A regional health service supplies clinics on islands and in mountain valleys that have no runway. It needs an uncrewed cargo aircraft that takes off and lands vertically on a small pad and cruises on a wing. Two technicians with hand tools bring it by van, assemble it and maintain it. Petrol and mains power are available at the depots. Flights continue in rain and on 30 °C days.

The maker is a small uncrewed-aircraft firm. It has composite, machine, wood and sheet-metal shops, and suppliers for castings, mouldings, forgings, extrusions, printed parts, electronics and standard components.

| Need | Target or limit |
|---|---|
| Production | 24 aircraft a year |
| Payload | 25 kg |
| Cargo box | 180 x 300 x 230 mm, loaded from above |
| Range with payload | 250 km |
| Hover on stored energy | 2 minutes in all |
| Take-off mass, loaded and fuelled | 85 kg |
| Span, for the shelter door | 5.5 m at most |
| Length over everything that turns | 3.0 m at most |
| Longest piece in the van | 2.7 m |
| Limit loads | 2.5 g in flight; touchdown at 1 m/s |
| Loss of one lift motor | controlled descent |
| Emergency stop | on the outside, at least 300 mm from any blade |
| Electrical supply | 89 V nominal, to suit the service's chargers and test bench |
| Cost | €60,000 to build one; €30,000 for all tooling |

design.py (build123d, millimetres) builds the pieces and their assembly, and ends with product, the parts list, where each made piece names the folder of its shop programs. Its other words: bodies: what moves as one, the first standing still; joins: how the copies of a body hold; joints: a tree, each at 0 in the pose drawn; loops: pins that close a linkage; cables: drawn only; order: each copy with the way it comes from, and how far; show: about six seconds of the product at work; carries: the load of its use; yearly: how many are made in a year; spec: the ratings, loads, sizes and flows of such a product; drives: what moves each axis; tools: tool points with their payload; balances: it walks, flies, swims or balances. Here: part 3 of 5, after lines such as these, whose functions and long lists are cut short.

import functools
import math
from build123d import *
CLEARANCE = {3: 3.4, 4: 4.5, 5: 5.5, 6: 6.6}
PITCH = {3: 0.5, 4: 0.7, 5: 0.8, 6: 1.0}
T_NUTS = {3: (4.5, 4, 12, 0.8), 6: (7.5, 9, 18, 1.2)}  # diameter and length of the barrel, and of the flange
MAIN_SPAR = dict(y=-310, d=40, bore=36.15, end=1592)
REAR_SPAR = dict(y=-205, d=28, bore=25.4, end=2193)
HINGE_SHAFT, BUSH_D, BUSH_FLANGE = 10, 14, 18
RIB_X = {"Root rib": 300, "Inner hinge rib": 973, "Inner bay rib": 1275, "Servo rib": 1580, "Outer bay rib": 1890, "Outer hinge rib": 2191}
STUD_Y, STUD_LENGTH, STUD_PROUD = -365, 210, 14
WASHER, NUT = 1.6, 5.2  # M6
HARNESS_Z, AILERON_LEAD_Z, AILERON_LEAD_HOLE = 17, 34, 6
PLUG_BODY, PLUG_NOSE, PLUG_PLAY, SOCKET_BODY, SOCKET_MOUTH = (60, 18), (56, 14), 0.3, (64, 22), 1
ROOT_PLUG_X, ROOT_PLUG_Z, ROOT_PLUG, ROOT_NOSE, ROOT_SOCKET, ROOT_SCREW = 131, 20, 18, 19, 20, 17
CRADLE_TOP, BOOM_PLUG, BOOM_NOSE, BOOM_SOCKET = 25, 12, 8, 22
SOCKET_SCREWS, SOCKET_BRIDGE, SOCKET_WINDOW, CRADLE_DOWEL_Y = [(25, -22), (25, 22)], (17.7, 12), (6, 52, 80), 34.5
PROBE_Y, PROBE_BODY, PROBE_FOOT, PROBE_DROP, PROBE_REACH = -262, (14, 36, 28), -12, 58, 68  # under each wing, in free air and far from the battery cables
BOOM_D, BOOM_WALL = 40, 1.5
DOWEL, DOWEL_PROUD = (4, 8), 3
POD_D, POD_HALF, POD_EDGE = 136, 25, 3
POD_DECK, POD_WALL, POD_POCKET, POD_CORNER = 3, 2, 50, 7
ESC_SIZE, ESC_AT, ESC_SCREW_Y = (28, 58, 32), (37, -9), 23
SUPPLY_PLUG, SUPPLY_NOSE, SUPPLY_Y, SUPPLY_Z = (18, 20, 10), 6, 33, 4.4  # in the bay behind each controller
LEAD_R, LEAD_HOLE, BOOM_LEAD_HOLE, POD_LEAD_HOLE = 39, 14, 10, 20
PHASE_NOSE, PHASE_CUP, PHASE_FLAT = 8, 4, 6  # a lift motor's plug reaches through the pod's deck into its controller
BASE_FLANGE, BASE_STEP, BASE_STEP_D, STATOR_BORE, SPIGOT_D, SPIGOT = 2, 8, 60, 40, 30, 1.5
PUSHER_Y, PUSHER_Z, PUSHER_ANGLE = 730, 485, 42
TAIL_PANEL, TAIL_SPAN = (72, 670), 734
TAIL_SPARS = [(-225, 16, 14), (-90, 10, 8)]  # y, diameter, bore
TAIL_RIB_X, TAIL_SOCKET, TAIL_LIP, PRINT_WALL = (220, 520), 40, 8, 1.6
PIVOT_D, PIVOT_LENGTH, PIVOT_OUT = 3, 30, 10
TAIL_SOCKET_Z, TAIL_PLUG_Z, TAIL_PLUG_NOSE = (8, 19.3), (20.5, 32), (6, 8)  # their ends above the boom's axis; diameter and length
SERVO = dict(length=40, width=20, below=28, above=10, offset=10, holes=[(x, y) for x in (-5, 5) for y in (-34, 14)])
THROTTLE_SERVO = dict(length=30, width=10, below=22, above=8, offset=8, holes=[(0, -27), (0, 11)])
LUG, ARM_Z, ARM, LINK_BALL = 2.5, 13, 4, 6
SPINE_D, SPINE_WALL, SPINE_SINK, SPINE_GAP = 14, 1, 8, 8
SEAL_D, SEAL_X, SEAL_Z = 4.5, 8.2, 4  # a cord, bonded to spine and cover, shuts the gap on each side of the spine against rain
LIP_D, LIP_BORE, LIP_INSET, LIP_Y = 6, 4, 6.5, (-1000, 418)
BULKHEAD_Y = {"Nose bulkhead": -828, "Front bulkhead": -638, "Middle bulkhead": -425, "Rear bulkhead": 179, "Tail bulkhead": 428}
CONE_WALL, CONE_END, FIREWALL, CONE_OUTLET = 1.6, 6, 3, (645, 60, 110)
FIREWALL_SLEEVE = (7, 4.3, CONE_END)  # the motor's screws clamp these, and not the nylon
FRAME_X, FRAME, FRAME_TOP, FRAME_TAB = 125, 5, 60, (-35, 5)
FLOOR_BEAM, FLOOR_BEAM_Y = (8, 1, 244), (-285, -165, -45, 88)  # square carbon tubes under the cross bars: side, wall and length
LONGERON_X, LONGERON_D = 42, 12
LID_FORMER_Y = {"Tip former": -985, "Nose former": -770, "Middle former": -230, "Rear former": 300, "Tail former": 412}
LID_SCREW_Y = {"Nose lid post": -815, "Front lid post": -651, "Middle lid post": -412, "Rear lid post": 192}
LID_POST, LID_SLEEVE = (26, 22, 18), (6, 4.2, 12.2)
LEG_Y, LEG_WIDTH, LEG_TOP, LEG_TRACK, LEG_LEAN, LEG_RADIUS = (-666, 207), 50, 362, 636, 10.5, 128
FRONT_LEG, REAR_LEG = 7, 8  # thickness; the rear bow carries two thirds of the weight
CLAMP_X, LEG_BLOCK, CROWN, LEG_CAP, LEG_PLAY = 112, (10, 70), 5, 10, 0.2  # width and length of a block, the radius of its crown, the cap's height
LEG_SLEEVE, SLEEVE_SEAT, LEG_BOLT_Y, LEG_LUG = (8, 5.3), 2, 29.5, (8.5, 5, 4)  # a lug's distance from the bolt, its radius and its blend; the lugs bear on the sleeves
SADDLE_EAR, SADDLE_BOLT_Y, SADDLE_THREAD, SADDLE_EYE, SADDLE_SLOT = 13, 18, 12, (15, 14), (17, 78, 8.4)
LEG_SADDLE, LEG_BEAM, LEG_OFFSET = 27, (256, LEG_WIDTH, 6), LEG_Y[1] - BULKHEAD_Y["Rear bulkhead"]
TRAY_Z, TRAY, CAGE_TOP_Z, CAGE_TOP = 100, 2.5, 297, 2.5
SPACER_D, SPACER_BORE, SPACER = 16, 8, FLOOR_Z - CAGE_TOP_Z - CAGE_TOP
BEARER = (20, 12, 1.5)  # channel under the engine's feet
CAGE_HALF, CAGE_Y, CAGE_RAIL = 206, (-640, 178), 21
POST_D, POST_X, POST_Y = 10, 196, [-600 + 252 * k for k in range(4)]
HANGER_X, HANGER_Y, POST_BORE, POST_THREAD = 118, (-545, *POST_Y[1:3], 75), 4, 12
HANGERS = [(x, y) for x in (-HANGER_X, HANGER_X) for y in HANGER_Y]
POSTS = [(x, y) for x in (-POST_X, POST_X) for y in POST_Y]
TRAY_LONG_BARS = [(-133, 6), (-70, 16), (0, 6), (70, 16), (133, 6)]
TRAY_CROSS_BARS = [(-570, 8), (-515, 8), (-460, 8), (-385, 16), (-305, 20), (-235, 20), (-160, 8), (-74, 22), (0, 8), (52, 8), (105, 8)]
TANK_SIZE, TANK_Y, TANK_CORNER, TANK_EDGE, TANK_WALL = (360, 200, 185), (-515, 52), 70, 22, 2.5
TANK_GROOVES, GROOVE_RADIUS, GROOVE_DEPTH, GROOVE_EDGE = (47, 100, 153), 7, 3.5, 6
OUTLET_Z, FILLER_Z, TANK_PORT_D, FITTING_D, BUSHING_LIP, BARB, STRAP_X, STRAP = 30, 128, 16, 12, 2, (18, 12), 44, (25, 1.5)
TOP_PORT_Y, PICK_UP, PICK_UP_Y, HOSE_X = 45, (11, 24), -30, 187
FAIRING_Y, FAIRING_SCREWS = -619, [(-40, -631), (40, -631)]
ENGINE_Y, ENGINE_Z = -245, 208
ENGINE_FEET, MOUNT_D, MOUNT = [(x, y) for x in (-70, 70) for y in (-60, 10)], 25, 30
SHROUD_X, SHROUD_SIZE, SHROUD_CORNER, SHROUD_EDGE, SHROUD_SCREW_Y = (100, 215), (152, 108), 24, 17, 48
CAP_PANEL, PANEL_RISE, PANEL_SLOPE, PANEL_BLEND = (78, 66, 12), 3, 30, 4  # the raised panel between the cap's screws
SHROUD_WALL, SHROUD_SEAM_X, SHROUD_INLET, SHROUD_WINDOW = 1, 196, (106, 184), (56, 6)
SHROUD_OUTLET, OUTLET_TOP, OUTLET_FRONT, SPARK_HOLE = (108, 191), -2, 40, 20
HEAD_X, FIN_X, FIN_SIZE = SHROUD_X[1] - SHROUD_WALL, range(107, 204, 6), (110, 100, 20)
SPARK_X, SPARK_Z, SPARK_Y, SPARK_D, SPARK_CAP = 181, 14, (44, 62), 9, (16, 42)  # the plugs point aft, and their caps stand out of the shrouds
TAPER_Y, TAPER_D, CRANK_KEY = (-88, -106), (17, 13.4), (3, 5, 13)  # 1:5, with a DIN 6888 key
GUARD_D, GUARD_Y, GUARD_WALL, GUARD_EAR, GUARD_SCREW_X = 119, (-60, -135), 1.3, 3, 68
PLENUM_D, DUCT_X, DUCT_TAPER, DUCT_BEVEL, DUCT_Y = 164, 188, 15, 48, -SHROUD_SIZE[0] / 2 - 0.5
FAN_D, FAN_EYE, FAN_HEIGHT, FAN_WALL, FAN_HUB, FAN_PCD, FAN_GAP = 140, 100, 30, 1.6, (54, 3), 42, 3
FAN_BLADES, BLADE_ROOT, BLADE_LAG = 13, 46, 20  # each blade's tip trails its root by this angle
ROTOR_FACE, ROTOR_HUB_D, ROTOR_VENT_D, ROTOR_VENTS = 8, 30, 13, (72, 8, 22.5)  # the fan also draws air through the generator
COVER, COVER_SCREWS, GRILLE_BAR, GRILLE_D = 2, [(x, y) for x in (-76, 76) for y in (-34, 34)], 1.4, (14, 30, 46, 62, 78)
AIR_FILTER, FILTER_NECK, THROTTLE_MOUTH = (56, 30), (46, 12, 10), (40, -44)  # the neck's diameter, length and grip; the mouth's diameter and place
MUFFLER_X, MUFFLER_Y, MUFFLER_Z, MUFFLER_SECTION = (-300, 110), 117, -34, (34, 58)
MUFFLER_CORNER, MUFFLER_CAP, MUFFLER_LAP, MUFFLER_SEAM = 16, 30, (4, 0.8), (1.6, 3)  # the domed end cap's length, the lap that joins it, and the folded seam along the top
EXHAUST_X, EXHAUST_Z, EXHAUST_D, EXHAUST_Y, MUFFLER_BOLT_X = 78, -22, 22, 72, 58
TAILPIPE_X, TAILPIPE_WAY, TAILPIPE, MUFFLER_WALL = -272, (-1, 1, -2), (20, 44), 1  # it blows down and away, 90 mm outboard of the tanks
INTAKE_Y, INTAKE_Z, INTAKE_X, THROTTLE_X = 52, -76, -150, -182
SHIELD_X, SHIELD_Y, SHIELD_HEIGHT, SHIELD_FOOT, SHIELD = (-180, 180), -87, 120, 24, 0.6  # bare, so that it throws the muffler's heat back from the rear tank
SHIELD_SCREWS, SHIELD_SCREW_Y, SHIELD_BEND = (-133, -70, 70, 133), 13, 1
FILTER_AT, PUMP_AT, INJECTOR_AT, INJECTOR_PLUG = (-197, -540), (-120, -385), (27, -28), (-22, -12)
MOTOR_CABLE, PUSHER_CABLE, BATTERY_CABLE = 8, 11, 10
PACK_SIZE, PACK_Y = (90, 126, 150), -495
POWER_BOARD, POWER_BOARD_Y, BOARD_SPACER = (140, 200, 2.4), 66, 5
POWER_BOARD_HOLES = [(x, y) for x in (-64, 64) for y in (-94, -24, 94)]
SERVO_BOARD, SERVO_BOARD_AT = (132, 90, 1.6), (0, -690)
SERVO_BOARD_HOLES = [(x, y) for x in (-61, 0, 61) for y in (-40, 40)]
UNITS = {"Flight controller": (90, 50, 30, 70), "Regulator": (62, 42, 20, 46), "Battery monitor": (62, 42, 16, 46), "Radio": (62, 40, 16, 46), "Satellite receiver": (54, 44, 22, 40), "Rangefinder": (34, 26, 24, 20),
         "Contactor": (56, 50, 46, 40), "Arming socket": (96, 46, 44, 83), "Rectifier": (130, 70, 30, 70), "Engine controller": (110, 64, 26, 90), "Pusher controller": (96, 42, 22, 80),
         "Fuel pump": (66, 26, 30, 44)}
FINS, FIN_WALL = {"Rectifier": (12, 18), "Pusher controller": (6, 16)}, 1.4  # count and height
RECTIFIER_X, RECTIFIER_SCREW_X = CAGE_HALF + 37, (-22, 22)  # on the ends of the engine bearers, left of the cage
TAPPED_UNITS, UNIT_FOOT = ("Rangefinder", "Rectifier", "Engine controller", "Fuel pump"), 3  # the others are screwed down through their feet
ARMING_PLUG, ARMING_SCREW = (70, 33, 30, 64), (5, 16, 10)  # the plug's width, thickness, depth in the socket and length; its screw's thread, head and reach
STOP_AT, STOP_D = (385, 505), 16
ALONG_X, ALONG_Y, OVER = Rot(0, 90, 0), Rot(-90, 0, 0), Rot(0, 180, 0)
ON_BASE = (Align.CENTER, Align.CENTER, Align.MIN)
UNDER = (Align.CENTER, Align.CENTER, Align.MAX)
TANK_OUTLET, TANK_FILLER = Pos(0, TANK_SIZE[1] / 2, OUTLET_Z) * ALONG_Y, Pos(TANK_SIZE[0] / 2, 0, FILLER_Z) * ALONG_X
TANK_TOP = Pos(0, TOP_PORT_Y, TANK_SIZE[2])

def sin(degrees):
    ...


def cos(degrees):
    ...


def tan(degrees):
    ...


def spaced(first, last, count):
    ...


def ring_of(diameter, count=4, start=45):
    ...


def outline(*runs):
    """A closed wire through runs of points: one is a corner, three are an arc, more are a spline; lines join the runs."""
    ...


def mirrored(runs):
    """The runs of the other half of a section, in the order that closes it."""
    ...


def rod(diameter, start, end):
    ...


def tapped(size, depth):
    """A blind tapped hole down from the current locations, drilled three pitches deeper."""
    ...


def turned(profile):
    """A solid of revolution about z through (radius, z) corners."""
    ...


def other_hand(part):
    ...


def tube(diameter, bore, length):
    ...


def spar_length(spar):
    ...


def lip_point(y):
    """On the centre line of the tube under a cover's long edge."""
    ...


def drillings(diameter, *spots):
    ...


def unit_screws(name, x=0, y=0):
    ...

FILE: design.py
def leg_block(height):
    """A bar under z = 0, with a crown for the bow and a seat for a sleeve at each end."""
    width, length = LEG_BLOCK
    with BuildPart() as block:
        with BuildSketch(Plane.XZ), Locations((0, -CROWN)):
            Circle(CROWN)
            Rectangle(width, height - CROWN, align=(Align.CENTER, Align.MAX))
        extrude(amount=length / 2, both=True)
        with GridLocations(0, 2 * LEG_BOLT_Y - LEG_SLEEVE[0] + 20, 1, 2):
            Box(2 * width, 20, SLEEVE_SEAT, align=UNDER, mode=Mode.SUBTRACT)
    return block.part


def make_leg_saddle():
    """It is screwed under the leg beam; its ears take the cap's bolts."""
    bar = leg_block(LEG_SADDLE)
    with BuildPart() as saddle:
        add(bar)
        with Locations(*[(0, way * (LEG_WIDTH / 2 + 10), -SADDLE_EAR) for way in (-1, 1)]):
            Box(LEG_BLOCK[0], 20, LEG_SADDLE, align=UNDER, mode=Mode.SUBTRACT)
        with Locations((0, -LEG_BOLT_Y), (0, LEG_BOLT_Y)):
            Hole(2.5, SADDLE_EAR)
        with Locations(*[Pos(0, way * SADDLE_BOLT_Y, -LEG_SADDLE) * OVER for way in (-1, 1)]):
            tapped(5, SADDLE_THREAD)
        with Locations(Pos(0, 0, -SADDLE_EYE[1]) * ALONG_X):
            Hole(SADDLE_EYE[0] / 2)
    return saddle.part


def make_leg_cap():
    bar = leg_block(LEG_CAP)
    with BuildPart() as cap:
        add(bar)
        with Locations((0, -LEG_BOLT_Y), (0, LEG_BOLT_Y)):
            Hole(CLEARANCE[5] / 2)
    return cap.part


def leg_sleeve(thickness):
    return (*LEG_SLEEVE, thickness + LEG_PLAY + 2 * SLEEVE_SEAT)


def make_spacer():
    return tube(SPACER_D, SPACER_BORE, SPACER)


BEARER_Y = sorted({ENGINE_Y + y for _, y in ENGINE_FEET})
BEARER_X, RECTIFIER_HOLES = (-CAGE_HALF, RECTIFIER_X + UNITS["Rectifier"][1] / 2 - 3), [(RECTIFIER_X + x, CLEARANCE[3]) for x in RECTIFIER_SCREW_X]


def bearer_holes():
    return [(x, diameter) for half, diameter in ((ENGINE_FEET[-1][0], CLEARANCE[6]), (POST_X, CLEARANCE[3])) for x in (-half, half)]


def make_engine_bearer():
    width, height, wall = BEARER
    with BuildPart() as bearer:
        with BuildSketch(Plane.YZ.offset(BEARER_X[0])):
            Rectangle(width, height, align=(Align.CENTER, Align.MIN))
            with Locations((0, wall)):
                Rectangle(width - 2 * wall, height, align=(Align.CENTER, Align.MIN), mode=Mode.SUBTRACT)
        extrude(amount=BEARER_X[1] - BEARER_X[0])
        for x, diameter in (*bearer_holes(), *RECTIFIER_HOLES):
            with Locations((x, 0, wall)):
                Hole(diameter / 2, wall)
    return bearer.part


def grid_windows(long_bars, cross_bars):
    """The windows between the bars of a cage plate, each bar given by its place and width."""
    def gaps(first, bars, last):
        edges = [first, *[at + way * width / 2 for at, width in bars for way in (-1, 1)], last]
        return zip(edges[::2], edges[1::2])
    spans = [(x, y) for x in gaps(CAGE_RAIL - CAGE_HALF, long_bars, CAGE_HALF - CAGE_RAIL) for y in gaps(CAGE_Y[0] + CAGE_RAIL, cross_bars, CAGE_Y[1] - CAGE_RAIL)]
    windows = [Face.make_rect(x[1] - x[0], y[1] - y[0], Plane((sum(x) / 2, sum(y) / 2, 0))) for x, y in spans]
    return [opening.fillet_2d(5, opening.vertices()) for opening in windows]


def cage_plate(thickness, long_bars, cross_bars, holes):
    with BuildPart() as plate:
        with BuildSketch():
            with Locations((0, sum(CAGE_Y) / 2)):
                RectangleRounded(2 * CAGE_HALF, CAGE_Y[1] - CAGE_Y[0], 6)
            add(grid_windows(long_bars, cross_bars), mode=Mode.SUBTRACT)
            drillings(CLEARANCE[5], *POSTS)
            drillings(CLEARANCE[4], *FAIRING_SCREWS)
            for diameter, spots in holes:
                drillings(diameter, *spots)
        extrude(amount=thickness)
    return plate.part


def make_cage_tray():
    bearers = [(diameter, [(x, y) for y in BEARER_Y]) for x, diameter in bearer_holes()]
    small = [*unit_screws("Fuel pump", *PUMP_AT), FILTER_AT, *[(x, SHIELD_Y + SHIELD_SCREW_Y) for x in SHIELD_SCREWS]]
    return cage_plate(TRAY, TRAY_LONG_BARS, TRAY_CROSS_BARS, [*bearers, (CLEARANCE[3], small)])


def make_cage_top():
    return cage_plate(CAGE_TOP, [], [(y, 36) for y in HANGER_Y], [(CLEARANCE[6], HANGERS)])


def make_cage_post():
    length = CAGE_TOP_Z - TRAY_Z
    with BuildPart() as post:
        Cylinder(POST_D / 2, length, align=ON_BASE)
        Hole(POST_BORE / 2)
        with Locations(Pos(0, 0, length), OVER):
            tapped(5, POST_THREAD)
    return post.part


def tank_body(inset):
    """The tank's outside, or the room that lies so far inside it."""
    width, depth, height = TANK_SIZE
    with BuildSketch() as plan:
        RectangleRounded(width + 2 * (GROOVE_RADIUS - GROOVE_DEPTH), depth + 2 * (GROOVE_RADIUS - GROOVE_DEPTH), TANK_CORNER + GROOVE_RADIUS - GROOVE_DEPTH)
    path = plan.wire()
    groove = Solid.sweep(Face(Wire.make_circle(GROOVE_RADIUS + inset, Plane(path @ 0, z_dir=path % 0))), path)
    with BuildPart() as body:
        with BuildSketch(Plane.XY.offset(inset)):
            RectangleRounded(width - 2 * inset, depth - 2 * inset, TANK_CORNER - inset)
        extrude(amount=height - 2 * inset)
        fillet(body.edges().filter_by(Plane.XY), TANK_EDGE - inset)
        with Locations(*[(0, 0, z) for z in TANK_GROOVES]):
            add(groove, mode=Mode.SUBTRACT)
        lips = [edge for edge in body.edges().filter_by(Plane.XY) if min(abs(edge.center().Z - z) for z in TANK_GROOVES) < 2 * GROOVE_RADIUS]
        fillet(lips, GROOVE_EDGE - inset)
    return body.part


def make_fuel_tank():
    outer, inner = tank_body(0), tank_body(TANK_WALL)
    with BuildPart() as tank:
        add(outer)
        add(inner, mode=Mode.SUBTRACT)
        with Locations(TANK_OUTLET, TANK_FILLER, TANK_TOP):
            Hole(TANK_PORT_D / 2, 2 * TANK_WALL)
    return tank.part


def shroud_body(inset, start, end=SHROUD_X[1]):
    """The outside of shroud and cap from one x to another, or the room that lies so far inside them."""
    (width, height, corner), narrower = CAP_PANEL, inset * tan(PANEL_SLOPE / 2)
    with BuildPart() as body:
        with BuildSketch(Plane.YZ.offset(start)):
            RectangleRounded(SHROUD_SIZE[0] - 2 * inset, SHROUD_SIZE[1] - 2 * inset, SHROUD_CORNER - inset)
        if end < SHROUD_X[1]:
            extrude(amount=end - start)
        else:
            extrude(amount=end - inset - start)
            fillet(body.edges().group_by(Axis.X)[-1], SHROUD_EDGE - inset)
            with BuildSketch(Plane.YZ.offset(end - inset)):
                RectangleRounded(width - 2 * narrower, height - 2 * narrower, corner - narrower)
            extrude(amount=PANEL_RISE, taper=90 - PANEL_SLOPE)
            fillet(body.faces().filter_by(Plane.YZ).sort_by(Axis.X)[-2].inner_wires()[0].edges(), PANEL_BLEND + inset)
            fillet(body.edges().group_by(Axis.X)[-1], PANEL_BLEND - inset)
    return body.part


def air_inlet():
    with Locations((sum(SHROUD_INLET) / 2, 0)):
        RectangleRounded(SHROUD_INLET[1] - SHROUD_INLET[0], *SHROUD_WINDOW)

def make_left_engine_shroud():
    outer, inner = (shroud_body(inset, SHROUD_X[0], SHROUD_SEAM_X) for inset in (0, SHROUD_WALL))
    (length, height), (start, end), corner = SHROUD_SIZE, SHROUD_OUTLET, SHROUD_WINDOW[1]
    with BuildPart() as shroud:
        add(outer)
        add(inner, mode=Mode.SUBTRACT)
        with BuildSketch(Plane.XZ):
            air_inlet()
        extrude(amount=length, mode=Mode.SUBTRACT)
        with BuildSketch(Plane.XZ.offset(-length / 2)):
            with Locations((start, OUTLET_TOP)):
                RectangleRounded(end - start, height, corner, align=(Align.MIN, Align.MAX))
            with Locations((SPARK_X, SPARK_Z)):
                Circle(SPARK_HOLE / 2)
        extrude(amount=SHROUD_CORNER, mode=Mode.SUBTRACT)
        with BuildSketch(Plane.XY.offset(-height / 2)), Locations((start, OUTLET_FRONT)):
            RectangleRounded(end - start, length, corner, align=Align.MIN)
        extrude(amount=2 * SHROUD_WALL, mode=Mode.SUBTRACT)
    return shroud.part


def make_right_engine_shroud():
    return other_hand(make_left_engine_shroud())


def make_shroud_cap():
    outer, inner = (shroud_body(inset, SHROUD_SEAM_X) for inset in (0, SHROUD_WALL))
    with BuildPart() as cap:
        add(outer)
        add(inner, mode=Mode.SUBTRACT)
        with BuildSketch(Plane.YZ.offset(HEAD_X)), Locations((-SHROUD_SCREW_Y, 0), (SHROUD_SCREW_Y, 0)):
            Circle(CLEARANCE[4] / 2)
        extrude(amount=SHROUD_WALL, mode=Mode.SUBTRACT)
    return cap.part


def plenum(inset):
    """The fan's housing and its two ducts, or the room that lies so far inside them; z points forward from the guard's ears."""
    radius, end, back, front = PLENUM_D / 2 - inset, DUCT_X - inset, GUARD_Y[0] - DUCT_Y + inset, GUARD_Y[0] - GUARD_Y[1] - inset
    tip, bevel = radius / cos(DUCT_TAPER) - end * tan(DUCT_TAPER), DUCT_BEVEL - inset * (2 - math.sqrt(2))
    crown = lambda way: [(way * radius * sin(a), way * radius * cos(a), back) for a in (-DUCT_TAPER, 0, DUCT_TAPER)]
    section = Face(outline(crown(1), (end, tip, back), (end, -tip, back), crown(-1), (-end, -tip, back), (-end, tip, back)))
    with BuildPart() as body:
        extrude(section, front - back, dir=(0, 0, 1))
        with BuildSketch(Plane.XZ):
            half = [(end, back), (end, front - bevel), (end - bevel, front)]
            Polygon(*half, *mirrored(half), align=None)
        extrude(amount=PLENUM_D, both=True, mode=Mode.INTERSECT)
    return body.part


def make_generator_guard():
    """The housing of generator and fan, with a duct to each shroud; the fan goes in through its front."""
    depth, back, screws = GUARD_Y[0] - GUARD_Y[1], GUARD_Y[0] - DUCT_Y, [(-GUARD_SCREW_X, 0), (GUARD_SCREW_X, 0)]
    outer, inner = plenum(0), plenum(GUARD_WALL)
    with BuildPart() as guard:
        Cylinder(GUARD_D / 2, back, align=ON_BASE)
        with BuildSketch():
            SlotCenterToCenter(2 * GUARD_SCREW_X, 14)
            drillings(CLEARANCE[4], *screws)
        extrude(amount=GUARD_EAR)
        add(outer)
        add(inner, mode=Mode.SUBTRACT)
        Cylinder(GUARD_D / 2 - GUARD_WALL, depth, align=ON_BASE, mode=Mode.SUBTRACT)
        with BuildSketch(Plane.XY.offset(back)):
            air_inlet()
            mirror(about=Plane.YZ)
            with Locations(*screws):
                Circle(4.5)
        extrude(amount=GUARD_WALL, mode=Mode.SUBTRACT)
        with Locations((0, 0, depth)):
            Cylinder(FAN_D / 2 + FAN_GAP, GUARD_WALL, align=UNDER, mode=Mode.SUBTRACT)
            with Locations(*COVER_SCREWS):
                Cylinder(5, 10, align=UNDER)
                Hole(2.5, 10)
    return guard.part


def make_cooling_fan():
    """A radial fan with a front ring, centred on the hub of the generator's rotor; it turns anticlockwise about z."""
    (hub_d, hub), tip = FAN_HUB, FAN_D / 2 - FAN_WALL
    root, end = Vector(BLADE_ROOT, 0), Vector(tip * cos(BLADE_LAG), -tip * sin(BLADE_LAG))
    with BuildPart() as fan:
        with BuildSketch():
            Circle(FAN_D / 2)
            drillings(ROTOR_VENT_D, *ring_of(*ROTOR_VENTS))
        extrude(amount=FAN_WALL)
        Cylinder(hub_d / 2, hub, align=ON_BASE)
        with BuildSketch(Plane.XY.offset(FAN_WALL)), PolarLocations(0, FAN_BLADES):
            SlotCenterPoint((root + end) / 2, end, FAN_WALL)
        extrude(amount=FAN_HEIGHT)
        with BuildSketch(Plane.XY.offset(FAN_WALL + FAN_HEIGHT)):
            Circle(FAN_D / 2)
            Circle(FAN_EYE / 2, mode=Mode.SUBTRACT)
        extrude(amount=FAN_WALL)
        Hole(ROTOR_HUB_D / 2 + 0.1)
        with Locations(*ring_of(FAN_PCD)):
            Hole(CLEARANCE[4] / 2)
    return fan.part


def make_fan_cover():
    """It shuts the guard with a grille that no finger passes; its lip leads the air into the fan's eye."""
    lip, eye = TAPER_Y[0] - ROTOR_FACE - GUARD_Y[1] - FAN_HEIGHT - 2 * FAN_WALL, FAN_EYE / 2 - FAN_GAP
    with BuildPart() as cover:
        with BuildSketch():
            Circle(FAN_D / 2 + FAN_GAP + 4)
            for corner in COVER_SCREWS[2:]:
                SlotCenterPoint((0, 0), corner, 12)
            drillings(CLEARANCE[4], *COVER_SCREWS)
            Circle(eye, mode=Mode.SUBTRACT)
            for diameter in GRILLE_D[::-1]:
                Circle((diameter + GRILLE_BAR) / 2)
                Circle((diameter - GRILLE_BAR) / 2, mode=Mode.SUBTRACT)
            with PolarLocations(0, 3):
                Rectangle(FAN_EYE, 2 * GRILLE_BAR)
        extrude(amount=COVER)
        with BuildSketch():
            Circle(eye + FAN_WALL)
            Circle(eye, mode=Mode.SUBTRACT)
        extrude(amount=-lip)
    return cover.part


def make_heat_shield():
    inner, outer = SHIELD_BEND, SHIELD_BEND + SHIELD
    bend = lambda radius: [(SHIELD_X[0], outer - radius * sin(a), outer - radius * cos(a)) for a in spaced(0, 90, 3)]
    section = Face(outline((SHIELD_X[0], SHIELD_FOOT, 0), bend(outer), (SHIELD_X[0], 0, SHIELD_HEIGHT), (SHIELD_X[0], SHIELD, SHIELD_HEIGHT), bend(inner)[::-1], (SHIELD_X[0], SHIELD_FOOT, SHIELD)))
    with BuildPart() as shield:
        extrude(section, SHIELD_X[1] - SHIELD_X[0], dir=(1, 0, 0))
        with Locations(*[(x, SHIELD_SCREW_Y, SHIELD) for x in SHIELD_SCREWS]):
            Hole(CLEARANCE[3] / 2, SHIELD)
    return shield.part


def circuit_board(size, holes):
    with BuildPart() as board:
        with BuildSketch():
            Rectangle(*size[:2])
            drillings(3.2, *holes)
        extrude(amount=size[2])
    return board.part


def make_power_board():
    return circuit_board(POWER_BOARD, POWER_BOARD_HOLES)


def make_servo_board():
    return circuit_board(SERVO_BOARD, SERVO_BOARD_HOLES)


# ================================================================ bought pieces
KEY = {3: 2.5, 4: 3, 5: 4, 6: 5}


def make_screw(standard, size, length):
    radius, tip = size / 2, 0.12 * size
    shank = [(0, -length), (radius - tip, -length), (radius, tip - length)]
    if standard == "ISO4762":
        head, top, key = {3: 2.75, 4: 3.5, 5: 4.25, 6: 5}[size], size, KEY[size]
        profile = [*shank, (radius, 0), (head, 0), (head, 0.9 * top), (0.9 * head, top), (0, top)]
    elif standard == "ISO7380":
        head, top, key = {3: 2.85, 4: 3.8, 5: 4.75, 6: 5.25}[size], 0.55 * size, KEY[size - 1] if size > 3 else 2
        profile = [*shank, (radius, 0), (head, 0), (head, 0.15 * top), (0.88 * head, 0.45 * top), (0.68 * head, 0.78 * top), (0.48 * head, top), (0, top)]
    else:
        top, key = 0, 2
        profile = [*shank, (radius, -0.62 * size), (1.12 * size, 0), (0, 0)]
    with BuildPart() as screw:
        add(turned(profile))
        with BuildSketch(Plane.XY.offset(top)):
            RegularPolygon(key / 2, 6, major_radius=False)
        extrude(amount=-0.4 * size, mode=Mode.SUBTRACT)
    return screw.part


def make_nut(size, locking=True):
    flats, height, top = {3: (5.5, 2.4, 4), 6: (10, NUT, 7)}[size]
    with BuildPart() as nut:
        with BuildSketch():
            RegularPolygon(flats / 2, 6, major_radius=False)
        extrude(amount=height)
        if locking:
            with Locations((0, 0, height)):
                Cone(0.47 * flats, 0.4 * flats, top - height, align=ON_BASE)
        Hole(size / 2)
    return nut.part


def make_round(*profile):
    with BuildPart() as piece:
        add(turned(profile))
    return piece.part


def make_pin(diameter, length):
    radius, end = diameter / 2, diameter / 10
    return make_round((0, 0), (radius - end, 0), (radius, end), (radius, length - end), (radius - end, length), (0, length))


def make_insert(size, length):
    return make_round((size / 2, 0), (size / 2 + 0.5, 0), (size / 2 + 0.5, -length), (size / 2, -length))


def make_t_nut(size):
    barrel, length, flange, thickness = T_NUTS[size]
    return make_round((size / 2, -length), (barrel / 2, -length), (barrel / 2, 0), (flange / 2, 0), (flange / 2, thickness), (size / 2, thickness))


def make_servo_case(size):
    """The lugs lie on z = 0, the output on the z axis."""
    with BuildPart() as case:
        with BuildSketch(Plane.XY.offset(-size["below"])), Locations((0, -size["offset"])):
            RectangleRounded(size["width"], size["length"], 1)
        extrude(amount=size["below"] + size["above"])
        with BuildSketch():
            with Locations((0, -size["offset"])):
                RectangleRounded(size["width"] - 1, size["length"] + 15, 2)
            drillings(3.2, *size["holes"])
        extrude(amount=LUG)
        with Locations((0, 0, size["above"])):
            Hole(3.03, 8)
    return case.part


def make_servo_arm(length):
    with BuildPart() as arm:
        with Locations((0, 0, SERVO["above"] - 8)):
            Cylinder(3, ARM_Z - SERVO["above"] + 8, align=ON_BASE)
        with BuildSketch(Plane.XY.offset(ARM_Z)):
            Circle(6.5)
            with Locations((0, length / 2)):
                SlotCenterToCenter(length, 8, rotation=90)
            drillings(3.2, (0, length))
        extrude(amount=ARM)
    return arm.part


def make_pushrod(sizes):
    length = math.hypot(sizes["rod"], sizes["horn"] - sizes["arm"])
    with BuildPart() as link:
        add(rod(3, (0, 0, 0), (0, length, 0)))
        add([rod(4, (0, 0, 0), (0, 18, 0)), rod(4, (0, length - 18, 0), (0, length, 0))])
        with Locations((0, 0), (0, length)):
            Cylinder(4.5, 4.2)
            Hole(2.53)
    return link.part


def make_link_ball():
    half = LINK_BALL / 2
    return make_round((1.55, -half), (3, -half), (3, -2.15), (2.5, -2.15), (2.5, 2.15), (3, 2.15), (3, half), (1.55, half))


def make_unit(name):
    """A boxed unit that stands on z = 0, with two tapped holes from below, or two wells for screws from above."""
    length, width, height, _ = UNITS[name]
    with BuildPart() as unit:
        with BuildSketch():
            RectangleRounded(length, width, 3)
        extrude(amount=height)
        chamfer(unit.edges().group_by(Axis.Z)[-1], 1)
        if name in FINS:
            count, fin = FINS[name]
            with Locations((0, 0, height)), GridLocations(0, (width - 4) / (count - 1), 1, count):
                Box(length - 6, FIN_WALL, fin, align=ON_BASE)
            height += fin
        if name == "Engine controller":
            with Locations((0, 0, height)), GridLocations(0, width / 7, 1, 6), Locations((0.33 * length, 0), (-0.33 * length, 0)):
                Box(0.34 * length, width / 14, 10, mode=Mode.SUBTRACT)
        if name == "Arming socket":
            with Locations((0, 0, height)):
                Box(ARMING_PLUG[0] + 0.4, ARMING_PLUG[1] + 0.4, ARMING_PLUG[2], align=UNDER, mode=Mode.SUBTRACT)
                Hole(ARMING_SCREW[0] / 2, ARMING_PLUG[2] + ARMING_SCREW[2] + 2)
        if name in TAPPED_UNITS:
            with Locations(*unit_screws(name)):
                Cylinder(1.5, 8, align=ON_BASE, mode=Mode.SUBTRACT)
        else:
            with Locations(*[(x, y, height) for x, y in unit_screws(name)]):
                CounterBoreHole(CLEARANCE[3] / 2, 3.25, height - UNIT_FOOT)
    return unit.part


def make_arming_plug():
    """Two poles and the loop between them, with two finger grooves at its end and a hole for its screw."""
    width, thickness, _, length = ARMING_PLUG
    with BuildPart() as plug:
        with BuildSketch():
            RectangleRounded(width, thickness, 3)
            Circle(CLEARANCE[ARMING_SCREW[0]] / 2, mode=Mode.SUBTRACT)
        extrude(amount=length)
        chamfer(plug.edges().group_by(Axis.Z)[0], 1)
        with Locations((0, 0, length - 6)), GridLocations(0, thickness + 4, 1, 2):
            Cylinder(4.5, width, rotation=(0, 90, 0), mode=Mode.SUBTRACT)
    return plug.part


def make_arming_screw():
    """Its head bears on z = 0."""
    size, head, reach = ARMING_SCREW
    tip = -ARMING_PLUG[3] - reach
    return make_round((0, tip), (size / 2 - 0.6, tip), (size / 2, tip + 0.6), (size / 2, 0), (head / 2 - 3, 0), (head / 2 - 3, 3), (head / 2, 3), (head / 2, 8), (0, 8))


def make_stop_button():
    """Its bezel lies on z = 0."""
    shank = STOP_D / 2
    return make_round((0, -30), (shank - 1, -30), (shank - 1, -12), (shank, -12), (shank, 0), (shank + 2, 0), (shank + 2, 3), (6, 3), (6, 8), (12, 8), (12, 13), (9, 16), (0, 17))


def make_button_nut():
    with BuildPart() as nut:
        with BuildSketch():
            RegularPolygon(STOP_D / 2 + 1.5, 6, major_radius=False)
            Circle(STOP_D / 2, mode=Mode.SUBTRACT)
        extrude(amount=3)
    return nut.part


def phase_section(play=0.0):
    """Round, with a flat that keys it."""
    with BuildSketch() as section:
        Circle(LEAD_HOLE / 2 - 0.05 + play)
        with Locations((PHASE_FLAT + play, 0)):
            Rectangle(LEAD_HOLE, LEAD_HOLE, align=(Align.MIN, Align.CENTER), mode=Mode.SUBTRACT)
    return section.sketch


def make_phase_plug():
    """It is bonded in the motor's base, whose mounting face is z = 0; the phases are soldered into its cups."""
    section = phase_section().moved(Pos(0, 0, -POD_DECK - PHASE_NOSE))
    with BuildPart() as plug:
        extrude(section, POD_DECK + PHASE_NOSE + BASE_FLANGE)
        chamfer(plug.edges().group_by(Axis.Z)[0], 0.8)
        with Locations((0, 0, BASE_FLANGE)):
            Hole(MOTOR_CABLE / 2 + 0.5, PHASE_CUP)
    return plug.part


def make_lift_controller():
    """The motor's plug enters its top, and the supply's plug its rear end."""
    socket = phase_section(0.25).moved(Pos(LEAD_R - ESC_AT[0], -ESC_AT[1]))
    with BuildPart() as unit:
        Box(*ESC_SIZE, align=UNDER)
        fillet(unit.edges().filter_by(Axis.Z), 2)
        with Locations((0, ESC_SCREW_Y), (0, -ESC_SCREW_Y)):
            Hole(1.5, 7)
        extrude(socket, -PHASE_NOSE - 0.5, mode=Mode.SUBTRACT)
        with Locations((0, ESC_SIZE[1] / 2, SUPPLY_Z - POD_HALF + POD_DECK)):
            Box(SUPPLY_PLUG[0] + 0.1, 2 * SUPPLY_NOSE, SUPPLY_PLUG[2] + 0.1, mode=Mode.SUBTRACT)
    return unit.part


def make_supply_plug():
    """An angled plug; its nose points to -y, and y = 0 is the face of its socket."""
    width, length, height = SUPPLY_PLUG
    with BuildPart() as plug:
        with Locations((0, (length - SUPPLY_NOSE) / 2, 0)):
            Box(width, length + SUPPLY_NOSE, height)
        chamfer(plug.edges().group_by(Axis.Y)[0], 0.8)
    return plug.part


def keyed_section(play=0.0):
    """The nose of a wing or boom plug, along y, with the two bevels that key it."""
    with BuildSketch() as section:
        Rectangle(PLUG_NOSE[1] + 2 * play, PLUG_NOSE[0] + 2 * play)
        chamfer(section.vertices().group_by(Axis.Y)[0], 4)
    return section.sketch


def make_plug(body, nose):
    """Its nose stands on z = 0."""
    section = keyed_section()
    with BuildPart() as plug:
        Box(PLUG_BODY[1], PLUG_BODY[0], body, align=UNDER)
        extrude(section, nose)
        chamfer(plug.edges().group_by(Axis.Z)[-1], 1)
    return plug.part


def socket_room(depth):
    """The room for a plug's nose, up from z = 0, with a funnel at its mouth."""
    section, mouth = keyed_section(PLUG_PLAY), keyed_section(PLUG_PLAY + SOCKET_MOUTH)
    with BuildPart() as room:
        extrude(section, depth + 1)
        extrude(mouth, SOCKET_MOUTH, taper=40)
    return room.part


def make_wing_socket():
    """Its face and its two ears lie on z = 0."""
    room = socket_room(ROOT_NOSE - (ROOT_PLUG_X - FRAME_X + FRAME / 2))
    with BuildPart() as socket:
        Box(SOCKET_BODY[1], SOCKET_BODY[0], ROOT_SOCKET, align=ON_BASE)
        with BuildSketch():
            SlotCenterToCenter(2 * ROOT_SCREW, 11)
            drillings(CLEARANCE[3] + 0.6, (-ROOT_SCREW, 0), (ROOT_SCREW, 0))
        extrude(amount=UNIT_FOOT)
        add(room, mode=Mode.SUBTRACT)
    return socket.part


def make_boom_socket():
    """Its face lies on z = 0, over the boom; its flange reaches outboard, with play round both screws, and its leads leave inboard."""
    room, (width, length) = socket_room(BOOM_NOSE), SOCKET_BODY[::-1]
    with BuildPart() as socket:
        Box(width, length, BOOM_SOCKET, align=ON_BASE)
        with BuildSketch():
            Rectangle(SOCKET_SCREWS[0][0] + 5, length - 8, align=(Align.MIN, Align.CENTER))
            drillings(CLEARANCE[3] + 0.6, *SOCKET_SCREWS)
        extrude(amount=UNIT_FOOT)
        add(room, mode=Mode.SUBTRACT)
    return socket.part


def make_tail_plug():
    (low, high), (nose, length) = TAIL_PLUG_Z, TAIL_PLUG_NOSE
    return make_round((0, low - length), (nose / 2 - 0.8, low - length), (nose / 2, low - length + 0.8), (nose / 2, low), (3.85, low), (3.85, high), (0, high))


def make_tail_socket():
    (low, high), bore, floor = TAIL_SOCKET_Z, TAIL_PLUG_NOSE[0] / 2 + PLUG_PLAY, TAIL_PLUG_Z[0] - TAIL_PLUG_NOSE[1] - 1
    return make_round((0, low), (BOOM_LEAD_HOLE / 2 - 0.05, low), (BOOM_LEAD_HOLE / 2 - 0.05, high), (bore + 0.7, high), (bore, high - 0.7), (bore, floor), (0, floor))


def make_pitot():
    """Sensor body, mast and tube, about the wing's chord; the tube points to -y."""
    width, length, height = PROBE_BODY
    with BuildPart() as probe:
        with BuildSketch(Plane.XY.offset(PROBE_FOOT)):
            RectangleRounded(width, length, 3)
        extrude(amount=height)
        with BuildSketch(Plane.XY.offset(-PROBE_DROP)):
            SlotOverall(14, 5, rotation=90)
        extrude(amount=PROBE_DROP + PROBE_FOOT)
        add([rod(6, (0, 9, -PROBE_DROP), (0, 5 - PROBE_REACH, -PROBE_DROP)), Solid.make_cone(3, 1.5, 5, Plane((0, 5 - PROBE_REACH, -PROBE_DROP), z_dir=(0, -1, 0)))])
        add([rod(1.2, (0, -PROBE_REACH, -PROBE_DROP), (0, 8 - PROBE_REACH, -PROBE_DROP)), rod(1, (-3, 30 - PROBE_REACH, -PROBE_DROP), (3, 30 - PROBE_REACH, -PROBE_DROP))], mode=Mode.SUBTRACT)
    return probe.part


def make_battery():
    with BuildPart() as pack:
        Box(*PACK_SIZE, align=ON_BASE)
        fillet(pack.edges(), 4)
    return pack.part


def make_strap(width, height, top_corner, foot_corner):
    """A closed strap round a rectangle that stands on z = 0; it lies in the plane yz."""
    def loop(out):
        w, a, b = width / 2, top_corner, foot_corner
        half = [[(w - b + (b + out) * sin(t), b - (b + out) * cos(t)) for t in (0, 45, 90)], [(w - a + (a + out) * cos(t), height - a + (a + out) * sin(t)) for t in (0, 45, 90)]]
        return Face(outline(*half, *mirrored(half)))
    outer, inner = loop(STRAP[1]), loop(0)
    with BuildPart() as strap:
        with BuildSketch(Plane.YZ):
            add(outer)
            add(inner, mode=Mode.SUBTRACT)
        extrude(amount=STRAP[0] / 2, both=True)
    return strap.part


def make_tank_fitting(*barbs):
    """A push-in fitting for a rubber bushing: an elbow with a barb to one side, or a filler coupling."""
    neck = 5 if barbs else 8
    with BuildPart() as fitting:
        add(turned([(0, -8), (FITTING_D / 2, -8), (FITTING_D / 2, BUSHING_LIP), (9, BUSHING_LIP), (9, 5), (neck, 5), (neck, 17), (0, 17)]))
        for side in barbs:
            add(rod(5, (0, 0, BARB[1]), (side * BARB[0], 0, BARB[1])))
        for side in barbs:
            add(rod(3, (0, 0, BARB[1]), (side * BARB[0], 0, BARB[1])), mode=Mode.SUBTRACT)
        add(rod(4, (0, 0, -8), (0, 0, 14.5)), mode=Mode.SUBTRACT)
    return fitting.part


def make_tank_bushing():
    """Drawn free: the fitting squeezes it into the tank's hole."""
    bore, outside = FITTING_D / 2 - 0.2, TANK_PORT_D / 2 + 0.2
    return make_round((bore, -6), (outside, -6), (outside, 0), (10, 0), (10, BUSHING_LIP), (bore, BUSHING_LIP))


def make_pick_up():
    diameter, length = PICK_UP
    return make_round((0, 0), (diameter / 2 - 1, 0), (diameter / 2, 1), (diameter / 2, length - 8), (2, length - 6), (2, length), (0, length))


def make_grommet(hole, bore):
    outside, flange, length = hole / 2 + 0.1, hole / 2 + 0.9, BASE_FLANGE + POD_DECK - 0.5
    return make_round((bore / 2, -length), (outside, -length), (outside, 0), (flange, 0), (flange, 1), (bore / 2, 1))


def make_tube_plug(diameter, wall, head, length):
    """Drawn over its ribs, which are larger than the tube's bore."""
    ribs = diameter / 2 - wall + 0.25
    return make_round((0, head), (diameter / 2, head), (diameter / 2, 0), (ribs, 0), (ribs, -length), (ribs - 2.5, -length), (ribs - 2.5, 0), (0, 0))


def make_fuel_filter():
    return make_round((1.5, 0), (9, 0), (9, 10), (14, 14), (14, 78), (9, 86), (3, 88), (3, 98), (0, 98), (0, 8), (1.5, 8))


def make_engine():
    """Crankcase, generator grille, cylinders, intake and feet of the flat twin, about its crankshaft."""
    foot = TRAY_Z + MOUNT - ENGINE_Z
    with BuildPart() as engine:
        add([rod(84, (0, -48, 0), (0, 50, 0)), rod(STATOR_BORE, (0, -82, 0), (0, -48, 0)), rod(52, (0, -60, 0), (0, -48, 0)), rod(52, (-FIN_X[-1] - 4, 0, 0), (FIN_X[-1] + 4, 0, 0))])
        with BuildSketch(Plane.XZ.offset(-GUARD_Y[0])):
            Circle(GUARD_D / 2 - 2.5)
            Circle(GUARD_D / 2 - 12.5, mode=Mode.SUBTRACT)
            with PolarLocations(36, 30):
                Rectangle(24, 2)
        extrude(amount=-1)
        add([rod(26, (0, INTAKE_Y - 15, -30), (0, INTAKE_Y - 15, INTAKE_Z - 8)), rod(28, (14, INTAKE_Y - 6, INTAKE_Z), (-40, INTAKE_Y - 6, INTAKE_Z)), rod(24, (-30, INTAKE_Y, INTAKE_Z), (INTAKE_X - 10, INTAKE_Y, INTAKE_Z))])
        for hand in (1, -1):
            with BuildSketch(*[Plane.YZ.offset(hand * x) for x in FIN_X]):
                RectangleRounded(*FIN_SIZE)
            extrude(amount=0.75, both=True)
            with BuildSketch(Plane.YZ.offset(hand * (SHROUD_X[0] + 1))):  # the first fin shuts the shroud's mouth
                RectangleRounded(SHROUD_SIZE[0] - 4, SHROUD_SIZE[1] - 4, SHROUD_CORNER - 2)
            extrude(amount=0.75, both=True)
            spark = lambda diameter, start, end: rod(diameter, (hand * SPARK_X, start, SPARK_Z), (hand * SPARK_X, end, SPARK_Z))
            add(spark(SPARK_CAP[0] + 6, 28, FIN_SIZE[0]), mode=Mode.SUBTRACT)
            add([spark(SPARK_CAP[0], 0, SPARK_Y[0] - 4), spark(SPARK_D, 0, SPARK_Y[1])])
            add([rod(10, (hand * FIN_X[-1], y, 0), (hand * HEAD_X, y, 0)) for y in (-SHROUD_SCREW_Y, SHROUD_SCREW_Y)])
            add(rod(EXHAUST_D, (hand * EXHAUST_X, 0, EXHAUST_Z), (hand * EXHAUST_X, MUFFLER_Y - 20, EXHAUST_Z)))
            add(rod(10, (hand * GUARD_SCREW_X, -20, 0), (hand * GUARD_SCREW_X, GUARD_Y[0], 0)))
            add(rod(4, (hand * GUARD_SCREW_X, GUARD_Y[0] + 10, 0), (hand * GUARD_SCREW_X, GUARD_Y[0], 0)), mode=Mode.SUBTRACT)
            add(rod(12, (hand * MUFFLER_BOLT_X, 0, EXHAUST_Z), (hand * MUFFLER_BOLT_X, EXHAUST_Y, EXHAUST_Z)))
            add(rod(5, (hand * MUFFLER_BOLT_X, EXHAUST_Y - 12, EXHAUST_Z), (hand * MUFFLER_BOLT_X, EXHAUST_Y, EXHAUST_Z)), mode=Mode.SUBTRACT)
            add([rod(4, (hand * (HEAD_X - 12), y, 0), (hand * HEAD_X, y, 0)) for y in (-SHROUD_SCREW_Y, SHROUD_SCREW_Y)], mode=Mode.SUBTRACT)
        with Locations((0, -20, foot)):
            Box(44, 50, -foot - 30, align=ON_BASE)
        for y in sorted({y for _, y in ENGINE_FEET}):
            with BuildSketch(Plane.XY.offset(foot)), Locations((0, y)):
                SlotCenterToCenter(2 * ENGINE_FEET[-1][0], 22)
            extrude(amount=12)
        with Locations((0, -25, foot)):
            Box(44, 80, 12, align=ON_BASE)
        with Locations(*[(x, y, foot) for x, y in ENGINE_FEET]):
            Cylinder(3, 12, align=ON_BASE, mode=Mode.SUBTRACT)
        add([rod(17.1, (0, -82, 0), (0, 30, 0)), rod(24, (0, -20, 0), (0, 20, 0))], mode=Mode.SUBTRACT)
    return engine.part


def make_spark_cap():
    """It is pushed over the plug's insulator, along z."""
    (diameter, length), depth, grip = SPARK_CAP, SPARK_Y[1] - SPARK_Y[0], SPARK_D / 2 - 0.15
    return make_round((grip, 0), (diameter / 2, 0), (diameter / 2, length - 2), (diameter / 2 - 2, length), (0, length), (0, depth), (grip, depth))


def make_crank_key():
    """About the crankshaft; it stands 1.4 out of the middle of the taper."""
    width, height, diameter = CRANK_KEY
    top = sum(TAPER_D) / 4 + 1.4
    with BuildPart() as key:
        with BuildSketch(Plane.YZ):
            with Locations((sum(TAPER_Y) / 2, top - height + diameter / 2)):
                Circle(diameter / 2)
            with Locations((sum(TAPER_Y) / 2, top)):
                Rectangle(2 * diameter, diameter, align=(Align.CENTER, Align.MIN), mode=Mode.SUBTRACT)
        extrude(amount=width / 2, both=True)
    return key.part


def make_crankshaft():
    (start, end), (large, small), seat = TAPER_Y, TAPER_D, make_crank_key()
    with BuildPart() as shaft:
        add([rod(large, (0, start, 0), (0, 29, 0)), rod(23.5, (0, -19.9, 0), (0, 19.9, 0)), Solid.make_cone(large / 2, small / 2, start - end, Plane((0, start, 0), z_dir=(0, -1, 0)))])
        add([seat, rod(6, (0, end, 0), (0, start, 0))], mode=Mode.SUBTRACT)
    return shaft.part


def make_generator_stator():
    return make_round((STATOR_BORE / 2, 0), (46, 0), (46, 2), (48, 2), (48, 20), (46, 20), (46, 22), (STATOR_BORE / 2, 22))


def make_generator_rotor():
    """A vented magnet cup, drawn onto the keyed taper of the crankshaft, with four threads for the fan; z points forward from its hub."""
    (large, small), length, hub, pad = TAPER_D, TAPER_Y[0] - TAPER_Y[1], ROTOR_HUB_D / 2, FAN_HUB[0] / 2
    with BuildPart() as rotor:
        add(turned([(large / 2, 0), (pad, 0), (pad, 4), (48.6, 4), (48.6, -26), (56, -26), (56, ROTOR_FACE), (hub, ROTOR_FACE), (hub, length + 0.5), (small / 2, length + 0.5), (small / 2, length)]))
        for diameter, spots in ((4, ring_of(FAN_PCD)), (ROTOR_VENT_D, ring_of(*ROTOR_VENTS))):
            with Locations(*spots):
                Cylinder(diameter / 2, ROTOR_FACE, align=ON_BASE, mode=Mode.SUBTRACT)
        Box(CRANK_KEY[0] + 0.04, large / 2 + 0.8, 3 * length, align=(Align.CENTER, Align.MIN, Align.CENTER), mode=Mode.SUBTRACT)
    return rotor.part


def muffler_can(inset):
    left, right = MUFFLER_X
    with BuildPart() as can:
        with BuildSketch(Plane.YZ.offset(left + inset)), Locations((MUFFLER_Y, MUFFLER_Z)):
            RectangleRounded(MUFFLER_SECTION[0] - 2 * inset, MUFFLER_SECTION[1] - 2 * inset, MUFFLER_CORNER - inset)
        extrude(amount=right - left - 2 * inset)
        fillet(can.edges().filter_by(Plane.YZ), MUFFLER_CORNER - 1 - inset)
    return can.part


def make_muffler():
    outer, inner, root = muffler_can(0), muffler_can(MUFFLER_WALL), Vector(TAILPIPE_X, MUFFLER_Y - 2, MUFFLER_Z - 12)
    mouth = root + Vector(TAILPIPE_WAY).normalized() * TAILPIPE[1]
    with BuildPart() as muffler:
        add([outer, rod(TAILPIPE[0], root, mouth), *[rod(EXHAUST_D + 4, (x, EXHAUST_Y, EXHAUST_Z), (x, MUFFLER_Y, EXHAUST_Z)) for x in (-EXHAUST_X, EXHAUST_X)]])
        with BuildSketch(Plane.YZ.offset(MUFFLER_X[0] + MUFFLER_CAP)), Locations((MUFFLER_Y, MUFFLER_Z)):
            RectangleRounded(*[size + 2 * MUFFLER_LAP[1] for size in MUFFLER_SECTION], MUFFLER_CORNER + MUFFLER_LAP[1])
        extrude(amount=MUFFLER_LAP[0])
        with BuildSketch(Plane.YZ.offset(MUFFLER_X[0] + MUFFLER_CAP)), Locations((MUFFLER_Y, MUFFLER_Z + MUFFLER_SECTION[1] / 2)):
            Rectangle(MUFFLER_SEAM[0], 2 * MUFFLER_SEAM[1])
        extrude(amount=MUFFLER_X[1] - MUFFLER_X[0] - MUFFLER_CAP - MUFFLER_CORNER)
        add([inner, rod(TAILPIPE[0] - 2 * MUFFLER_WALL, root, mouth)], mode=Mode.SUBTRACT)
        for diameter, mode in ((11, Mode.ADD), (CLEARANCE[5], Mode.SUBTRACT)):
            add([rod(diameter, (x, EXHAUST_Y, EXHAUST_Z), (x, MUFFLER_Y + MUFFLER_SECTION[0] / 2, EXHAUST_Z)) for x in (-MUFFLER_BOLT_X, MUFFLER_BOLT_X)], mode=mode)
        for diameter, end in ((EXHAUST_D, MUFFLER_Y - 20), (EXHAUST_D - 4, MUFFLER_Y)):
            add([rod(diameter, (x, EXHAUST_Y, EXHAUST_Z), (x, end, EXHAUST_Z)) for x in (-EXHAUST_X, EXHAUST_X)], mode=Mode.SUBTRACT)
    return muffler.part


THROTTLE_LUGS = -31


def make_throttle_body():
    """About the spindle, which lies along y; the air comes in from -x."""
    socket, (mouth_d, mouth) = INTAKE_X - THROTTLE_X, THROTTLE_MOUTH
    with BuildPart() as body:
        add([rod(32, (-34, 0, 0), (socket, 0, 0)), rod(mouth_d, (mouth, 0, 0), (-30, 0, 0)), rod(14, (0, -19, 0), (0, 20, 0)), rod(8, (INJECTOR_AT[0], 21, 0), (*INJECTOR_AT, 0))])
        add(rod(6, (INJECTOR_AT[0], INJECTOR_PLUG[0], 0), (INJECTOR_AT[0], *INJECTOR_PLUG)))
        add([rod(7, (y, THROTTLE_LUGS, 0), (y, -12, 0)) for _, y in THROTTLE_SERVO["holes"]])
        add([rod(22, (mouth, 0, 0), (socket, 0, 0)), rod(24, (socket - 10, 0, 0), (socket, 0, 0)), rod(6.1, (0, -19, 0), (0, 17, 0)),
             rod(4, (INJECTOR_AT[0], 0, 0), (INJECTOR_AT[0], 21, 0))], mode=Mode.SUBTRACT)
        add([rod(3, (y, THROTTLE_LUGS, 0), (y, THROTTLE_LUGS + 10, 0)) for _, y in THROTTLE_SERVO["holes"]], mode=Mode.SUBTRACT)
    return body.part


def make_air_filter():
    """A cup of oiled foam on a rubber neck, which is drawn free; z = 0 is the throttle's mouth."""
    (diameter, length), (neck, reach, grip), bore = AIR_FILTER, FILTER_NECK, THROTTLE_MOUTH[0] / 2 - 0.2
    start, end = reach - grip, reach - grip + length
    with BuildPart() as cup:
        add(turned([(bore, -grip), (neck / 2, -grip), (neck / 2, start), (diameter / 2, start), (diameter / 2, end), (0, end), (0, end - 10), (bore - 2, end - 10), (bore - 2, 0), (bore, 0)]))
        fillet(cup.edges().group_by(Axis.Z)[-1], 8)
    return cup.part


def make_filter_clip():
    """Drawn tight."""
    bore = FILTER_NECK[0] / 2 - 0.3
    with BuildPart() as clip:
        Cylinder(bore + 0.7, 8)
        with Locations((0, bore + 3, 0)):
            Box(16, 7, 8)
        Hole(bore)
    return clip.part


def make_throttle_spindle():
    """Drawn half open."""
    with BuildPart() as spindle:
        add(rod(6, (0, -21, 0), (0, 16.9, 0)))
        Cylinder(10.8, 1, rotation=(0, 40, 0))
        with Locations((0, -21, 0)):
            Box(3, 8, 3, mode=Mode.SUBTRACT)
    return spindle.part


def make_throttle_output():
    with BuildPart() as output:
        with Locations((0, 0, THROTTLE_SERVO["above"] - 8)):
            Cylinder(3, 12.5, align=ON_BASE)
            Box(3.04, 3.04, 16, align=ON_BASE)
    return output.part


# ================================================================ pieces
RED, BLACK, CARBON, DARK, ANODISED = "#e8352e paint", "black paint", "#17181a plastic", "#2b2c30 paint", "#34353a anodised"
SKIN, PLYWOOD, NYLON, ALU, HARD_ALU = "ABS", "plywood", "PA12", "aluminium 6061-T6", "aluminium 7075-T6"
MADE = {
    SKIN: {RED: ["Left upper skin", "Left lower skin", "Right upper skin", "Right lower skin", "Aileron skin", "Tail upper skin", "Tail lower skin", "Left side", "Right side", "Left cover", "Right cover",
                 "Wing hatch", "Tail hatch"],
           BLACK: ["Belly", "Cargo tub"]},
    PLYWOOD: {DARK: [*RIB_X, "Tail rib", "Tail servo rib", *BULKHEAD_Y, "Side frame", "Floor", "Power deck", "Avionics deck", *LID_FORMER_Y],
              RED: ["Aileron rib", "Inner web", "Outer web", "Tail web"]},
    NYLON: {RED: ["Tail apex", "Left tail root", "Right tail root", "Pod plug", "Aileron horn", "Tail horn", "Hinge link"],
            DARK: ["Chin", "Rain baffle", "Lid hook", "Tail cone", "Saddle washer", "Generator guard", "Cooling fan", "Fan cover", "Plug bridge", "Socket bridge", "Plug cradle", *LID_SCREW_Y], "#d9d9dc paint": ["Nose fairing"]},
    "aluminium 5052-H32": {"#c8692a paint": ["Left engine shroud", "Right engine shroud", "Shroud cap"], "aluminium": ["Heat shield"]},
    ALU: {RED: ["Pod half"], DARK: ["Propeller plate", "Spine", "Engine bearer"], "aluminium": ["Firewall plate", "Stud sleeve", "Stud bush"],
          ANODISED: ["Lift base", "Lift bell", "Pusher base", "Pusher bell", "Cage post", "Spacer", "Boom saddle", "Boom cap"]},
    HARD_ALU: {BLACK: ["Boom"], DARK: ["Cage tray", "Cage top"], "#4a4b4f paint": ["Front leg bow", "Rear leg bow"],
               "aluminium": ["Main joiner", "Rear joiner", "Inner boom rib", "Outer boom rib", "Leg beam", "Leg cheek", "Root doubler"], ANODISED: ["Leg saddle", "Leg cap"]},
    "stainless steel 420": {"stainless steel": ["Lift shaft", "Pusher shaft"]},
    "stainless steel 304": {"stainless steel": ["Shaft washer"]},
    "spruce": {RED: ["Ruddervator"]},
    "phenolic laminate": {"#6b4426 plastic": ["Hinge bush"]},
    "HDPE": {"#dcdcda plastic": ["Fuel tank"]},
    "FR4": {"green plastic": ["Power board", "Servo board"]},
}
PIECES = {name: {"folder": name.lower().replace(" ", "_"), "material": material, "finish": finish} for material, finishes in MADE.items() for finish, names in finishes.items() for name in names}


def thread(size, start, end, male=False):
    return {"male": male, "d": size, "pitch": PITCH[size], "from": list(start), "to": list(end)}


def buy(name, title, grams, finish="black plastic", material=None, threads=()):
    PIECES[name] = {"bought": title, "grams": grams, "finish": finish, **({"material": material} if material else {}), **({"threads": list(threads)} if threads else {})}


def buy_tube(name, diameter, bore, length):
    buy(name, f"roll-wrapped carbon tube {diameter} x {round(bore, 1):g}, {length:.0f} long", round(math.pi / 4 * (diameter**2 - bore**2) * length * 0.00155), CARBON, "carbon fibre")


def buy_unit(name, title, grams, finish="#3a3c42 paint"):
    buy(name, title, grams, finish, threads=[thread(3, (x, y, 0), (x, y, 8)) for x, y in unit_screws(name) if name in TAPPED_UNITS])

STANDARD = {"Prop screw": "ISO7380 M4x20", "Pusher prop screw": "ISO7380 M4x25", "Motor screw": "ISO4762 M4x10", "Firewall screw": "ISO4762 M4x16", "Pod screw": "ISO4762 M4x25",
            "Controller screw": "ISO10642 M3x8", "Button screw M5": "ISO7380 M5x10", "Button screw M4": "ISO7380 M4x10", "Clamp bolt": "ISO4762 M6x25", "Tail bolt": "ISO4762 M5x55",
            "Servo screw": "ISO4762 M3x12", "Link screw": "ISO4762 M3x16", "Unit screw": "ISO4762 M3x10", "Tray screw": "ISO4762 M3x8",
            "Leg bolt": "ISO4762 M5x30", "Saddle screw": "ISO4762 M5x16", "Cage bolt": "ISO7380 M6x25", "Muffler bolt": "ISO4762 M5x70", "Mount screw": "ISO7380 M6x12", "Lid screw": "ISO7380 M4x25",
            "Lock nut M3": "ISO10511 M3", "Lock nut M6": "ISO7040 M6", "Nut M6": "ISO4032 M6", "Washer M6": "ISO7089 M6",
            "Insert M3": "INSERT M3x6", "Insert M4": "INSERT M4x8", "Insert M5": "INSERT M5x12", "Pod dowel": "ISO2338 {}x{}".format(*DOWEL), "Pivot pin": f"ISO2338 {PIVOT_D}x{PIVOT_LENGTH}",
            "Wing stud": f"ROD M6x{STUD_LENGTH}", "Bearing inner ring": "BEARING 6901", "Bearing outer ring": "BEARING 6901"}
PIECES.update({name: {"bought": title} for name, title in STANDARD.items()})
for name in ("Prop screw", "Pusher prop screw"):
    PIECES[name]["finish"] = "stainless steel"

HINGE_SHAFT_X = (RIB_X["Inner hinge rib"] - 4, RIB_X["Outer hinge rib"] + 4)
TAIL_SPAR_LENGTH = TAIL_PANEL[1] - TAIL_PANEL[0] + 2 * TAIL_SOCKET
LONGERON_Y = (BULKHEAD_Y["Rear bulkhead"] - 6, PUSHER_Y - CONE_END - 0.2)
TUBES = {"Main spar": (MAIN_SPAR["d"], MAIN_SPAR["bore"], spar_length(MAIN_SPAR)), "Rear spar": (REAR_SPAR["d"], REAR_SPAR["bore"], spar_length(REAR_SPAR)),
         "Hinge shaft": (HINGE_SHAFT, 8, HINGE_SHAFT_X[1] - HINGE_SHAFT_X[0]), "Tail main spar": (*TAIL_SPARS[0][1:], TAIL_SPAR_LENGTH), "Tail rear spar": (*TAIL_SPARS[1][1:], TAIL_SPAR_LENGTH),
         "Longeron": (LONGERON_D, 10, LONGERON_Y[1] - LONGERON_Y[0])}
for name, sizes in TUBES.items():
    buy_tube(name, *sizes)
for side in ("Left", "Right"):
    buy_tube(side + " cover lip", LIP_D, LIP_BORE, round(sum(math.dist(lip_point(y), lip_point(y + 2)) for y in range(*LIP_Y, 2))))
buy("Floor beam", "pultruded square carbon tube {0} x {0} x {1}, {2} long".format(*FLOOR_BEAM), 11, CARBON, "carbon fibre")

FRONT_KIT, REAR_KIT = "frameless outrunner motor 96 x 20, 85 rpm/V, 10.5 N m peak, 6 kW", "frameless outrunner motor 96 x 15, 120 rpm/V, 8 N m peak, 6 kW"
PUSHER_KIT = "frameless outrunner motor 116 x 25, 75 rpm/V, 10 N m peak, 5.8 kW"
buy("Front lift stator", FRONT_KIT, 540, "copper")
buy("Front lift magnet ring", FRONT_KIT, 225, "steel")
buy("Lift stator", REAR_KIT, 420, "copper")
buy("Lift magnet ring", REAR_KIT, 175, "steel")
buy("Pusher stator", PUSHER_KIT, 690, "copper")
buy("Pusher magnet ring", PUSHER_KIT, 300, "steel")
for hand in ("CCW", "CW"):
    buy(f"Front propeller {hand}", f"carbon propeller 30 x 10.5 inch {hand}", 105, CARBON, "carbon fibre")
    buy(f"Rear propeller {hand}", f"carbon propeller 21 x 10 inch, wide blade, {hand}", 80, CARBON, "carbon fibre")
buy("Pusher propeller", "carbon propeller 26 x 18 inch, pusher", 140, CARBON, "carbon fibre")
buy("Lift controller", "potted brushless motor controller 150 V 100 A, isolated PWM input, with blade parking", 115, "#3a3c42 paint", threads=[thread(3, (0, y, 0), (0, y, -7)) for y in (-ESC_SCREW_Y, ESC_SCREW_Y)])
buy("Phase plug", "motor plug with three 4 mm contacts, 100 A for 10 s, keyed", 5)
buy("Supply plug", "angled power and signal plug, 2 x 90 A and 2 x 2 A, keyed", 8)
SERVO_TITLE, THROTTLE_TITLE = "sealed servo 40 x 20, 8.4 V, PWM, steel gears 300:1, 5 N m, with its arm", "servo 30 x 10 x 30, 8.4 V, 0.83 N m"
buy("Servo case", SERVO_TITLE, 74, "#3a3c42 paint")
buy("Aileron servo arm", SERVO_TITLE, 7, "aluminium")
buy("Tail servo arm", SERVO_TITLE, 6, "aluminium")
buy("Throttle servo case", THROTTLE_TITLE, 21, "#3a3c42 paint")
buy("Throttle servo output", THROTTLE_TITLE, 2, "steel")
for name, grams in (("Aileron pushrod", 9), ("Tail pushrod", 11), ("Link ball", 1)):
    buy(name, "pushrod M3 with two ball links", grams, "steel")
for (size, (_, length, _, flange)), grams in zip(T_NUTS.items(), (0.9, 3.5)):
    buy(f"T-nut M{size}", f"pronged T-nut M{size} x {length}", grams, "zinc steel", "steel", [thread(size, (0, 0, -length), (0, 0, flange))])
buy("Boom plug", f"ribbed tube plug for {BOOM_D} mm", 6, material="TPE")
buy("Spine plug", f"ribbed tube plug for {SPINE_D} mm", 1, material="TPE")
buy("Lid sleeve", "spacer tube {} x {} x {}".format(*LID_SLEEVE), 0.5, "aluminium", "aluminium 6061-T6")
buy("Lead bush", f"cable grommet for a {BOOM_LEAD_HOLE} mm hole", 0.3, "black rubber", "rubber EPDM")
buy("Pusher bush", f"cable grommet for a {LEAD_HOLE} mm hole", 0.5, "black rubber", "silicone")
buy("Lid seal", f"sponge rubber cord {SEAL_D} mm", 11, "black rubber", "rubber EPDM")
LEGS = {"Front": FRONT_LEG, "Rear": REAR_LEG}
for end, thickness in LEGS.items():
    buy(end + " leg sleeve", "steel spacer tube {} x {} x {:g}".format(*leg_sleeve(thickness)), 2.6, "stainless steel", "stainless steel 304")
buy("Firewall sleeve", "spacer tube {} x {} x {}".format(*FIREWALL_SLEEVE), 0.4, "aluminium", "aluminium 6061-T6")
buy("Pod grommet", f"cable grommet for a {POD_LEAD_HOLE} mm hole", 0.4, "black rubber", "rubber EPDM")
buy("Rib grommet", f"cable grommet for a {AILERON_LEAD_HOLE} mm hole", 0.1, "black rubber", "rubber EPDM")
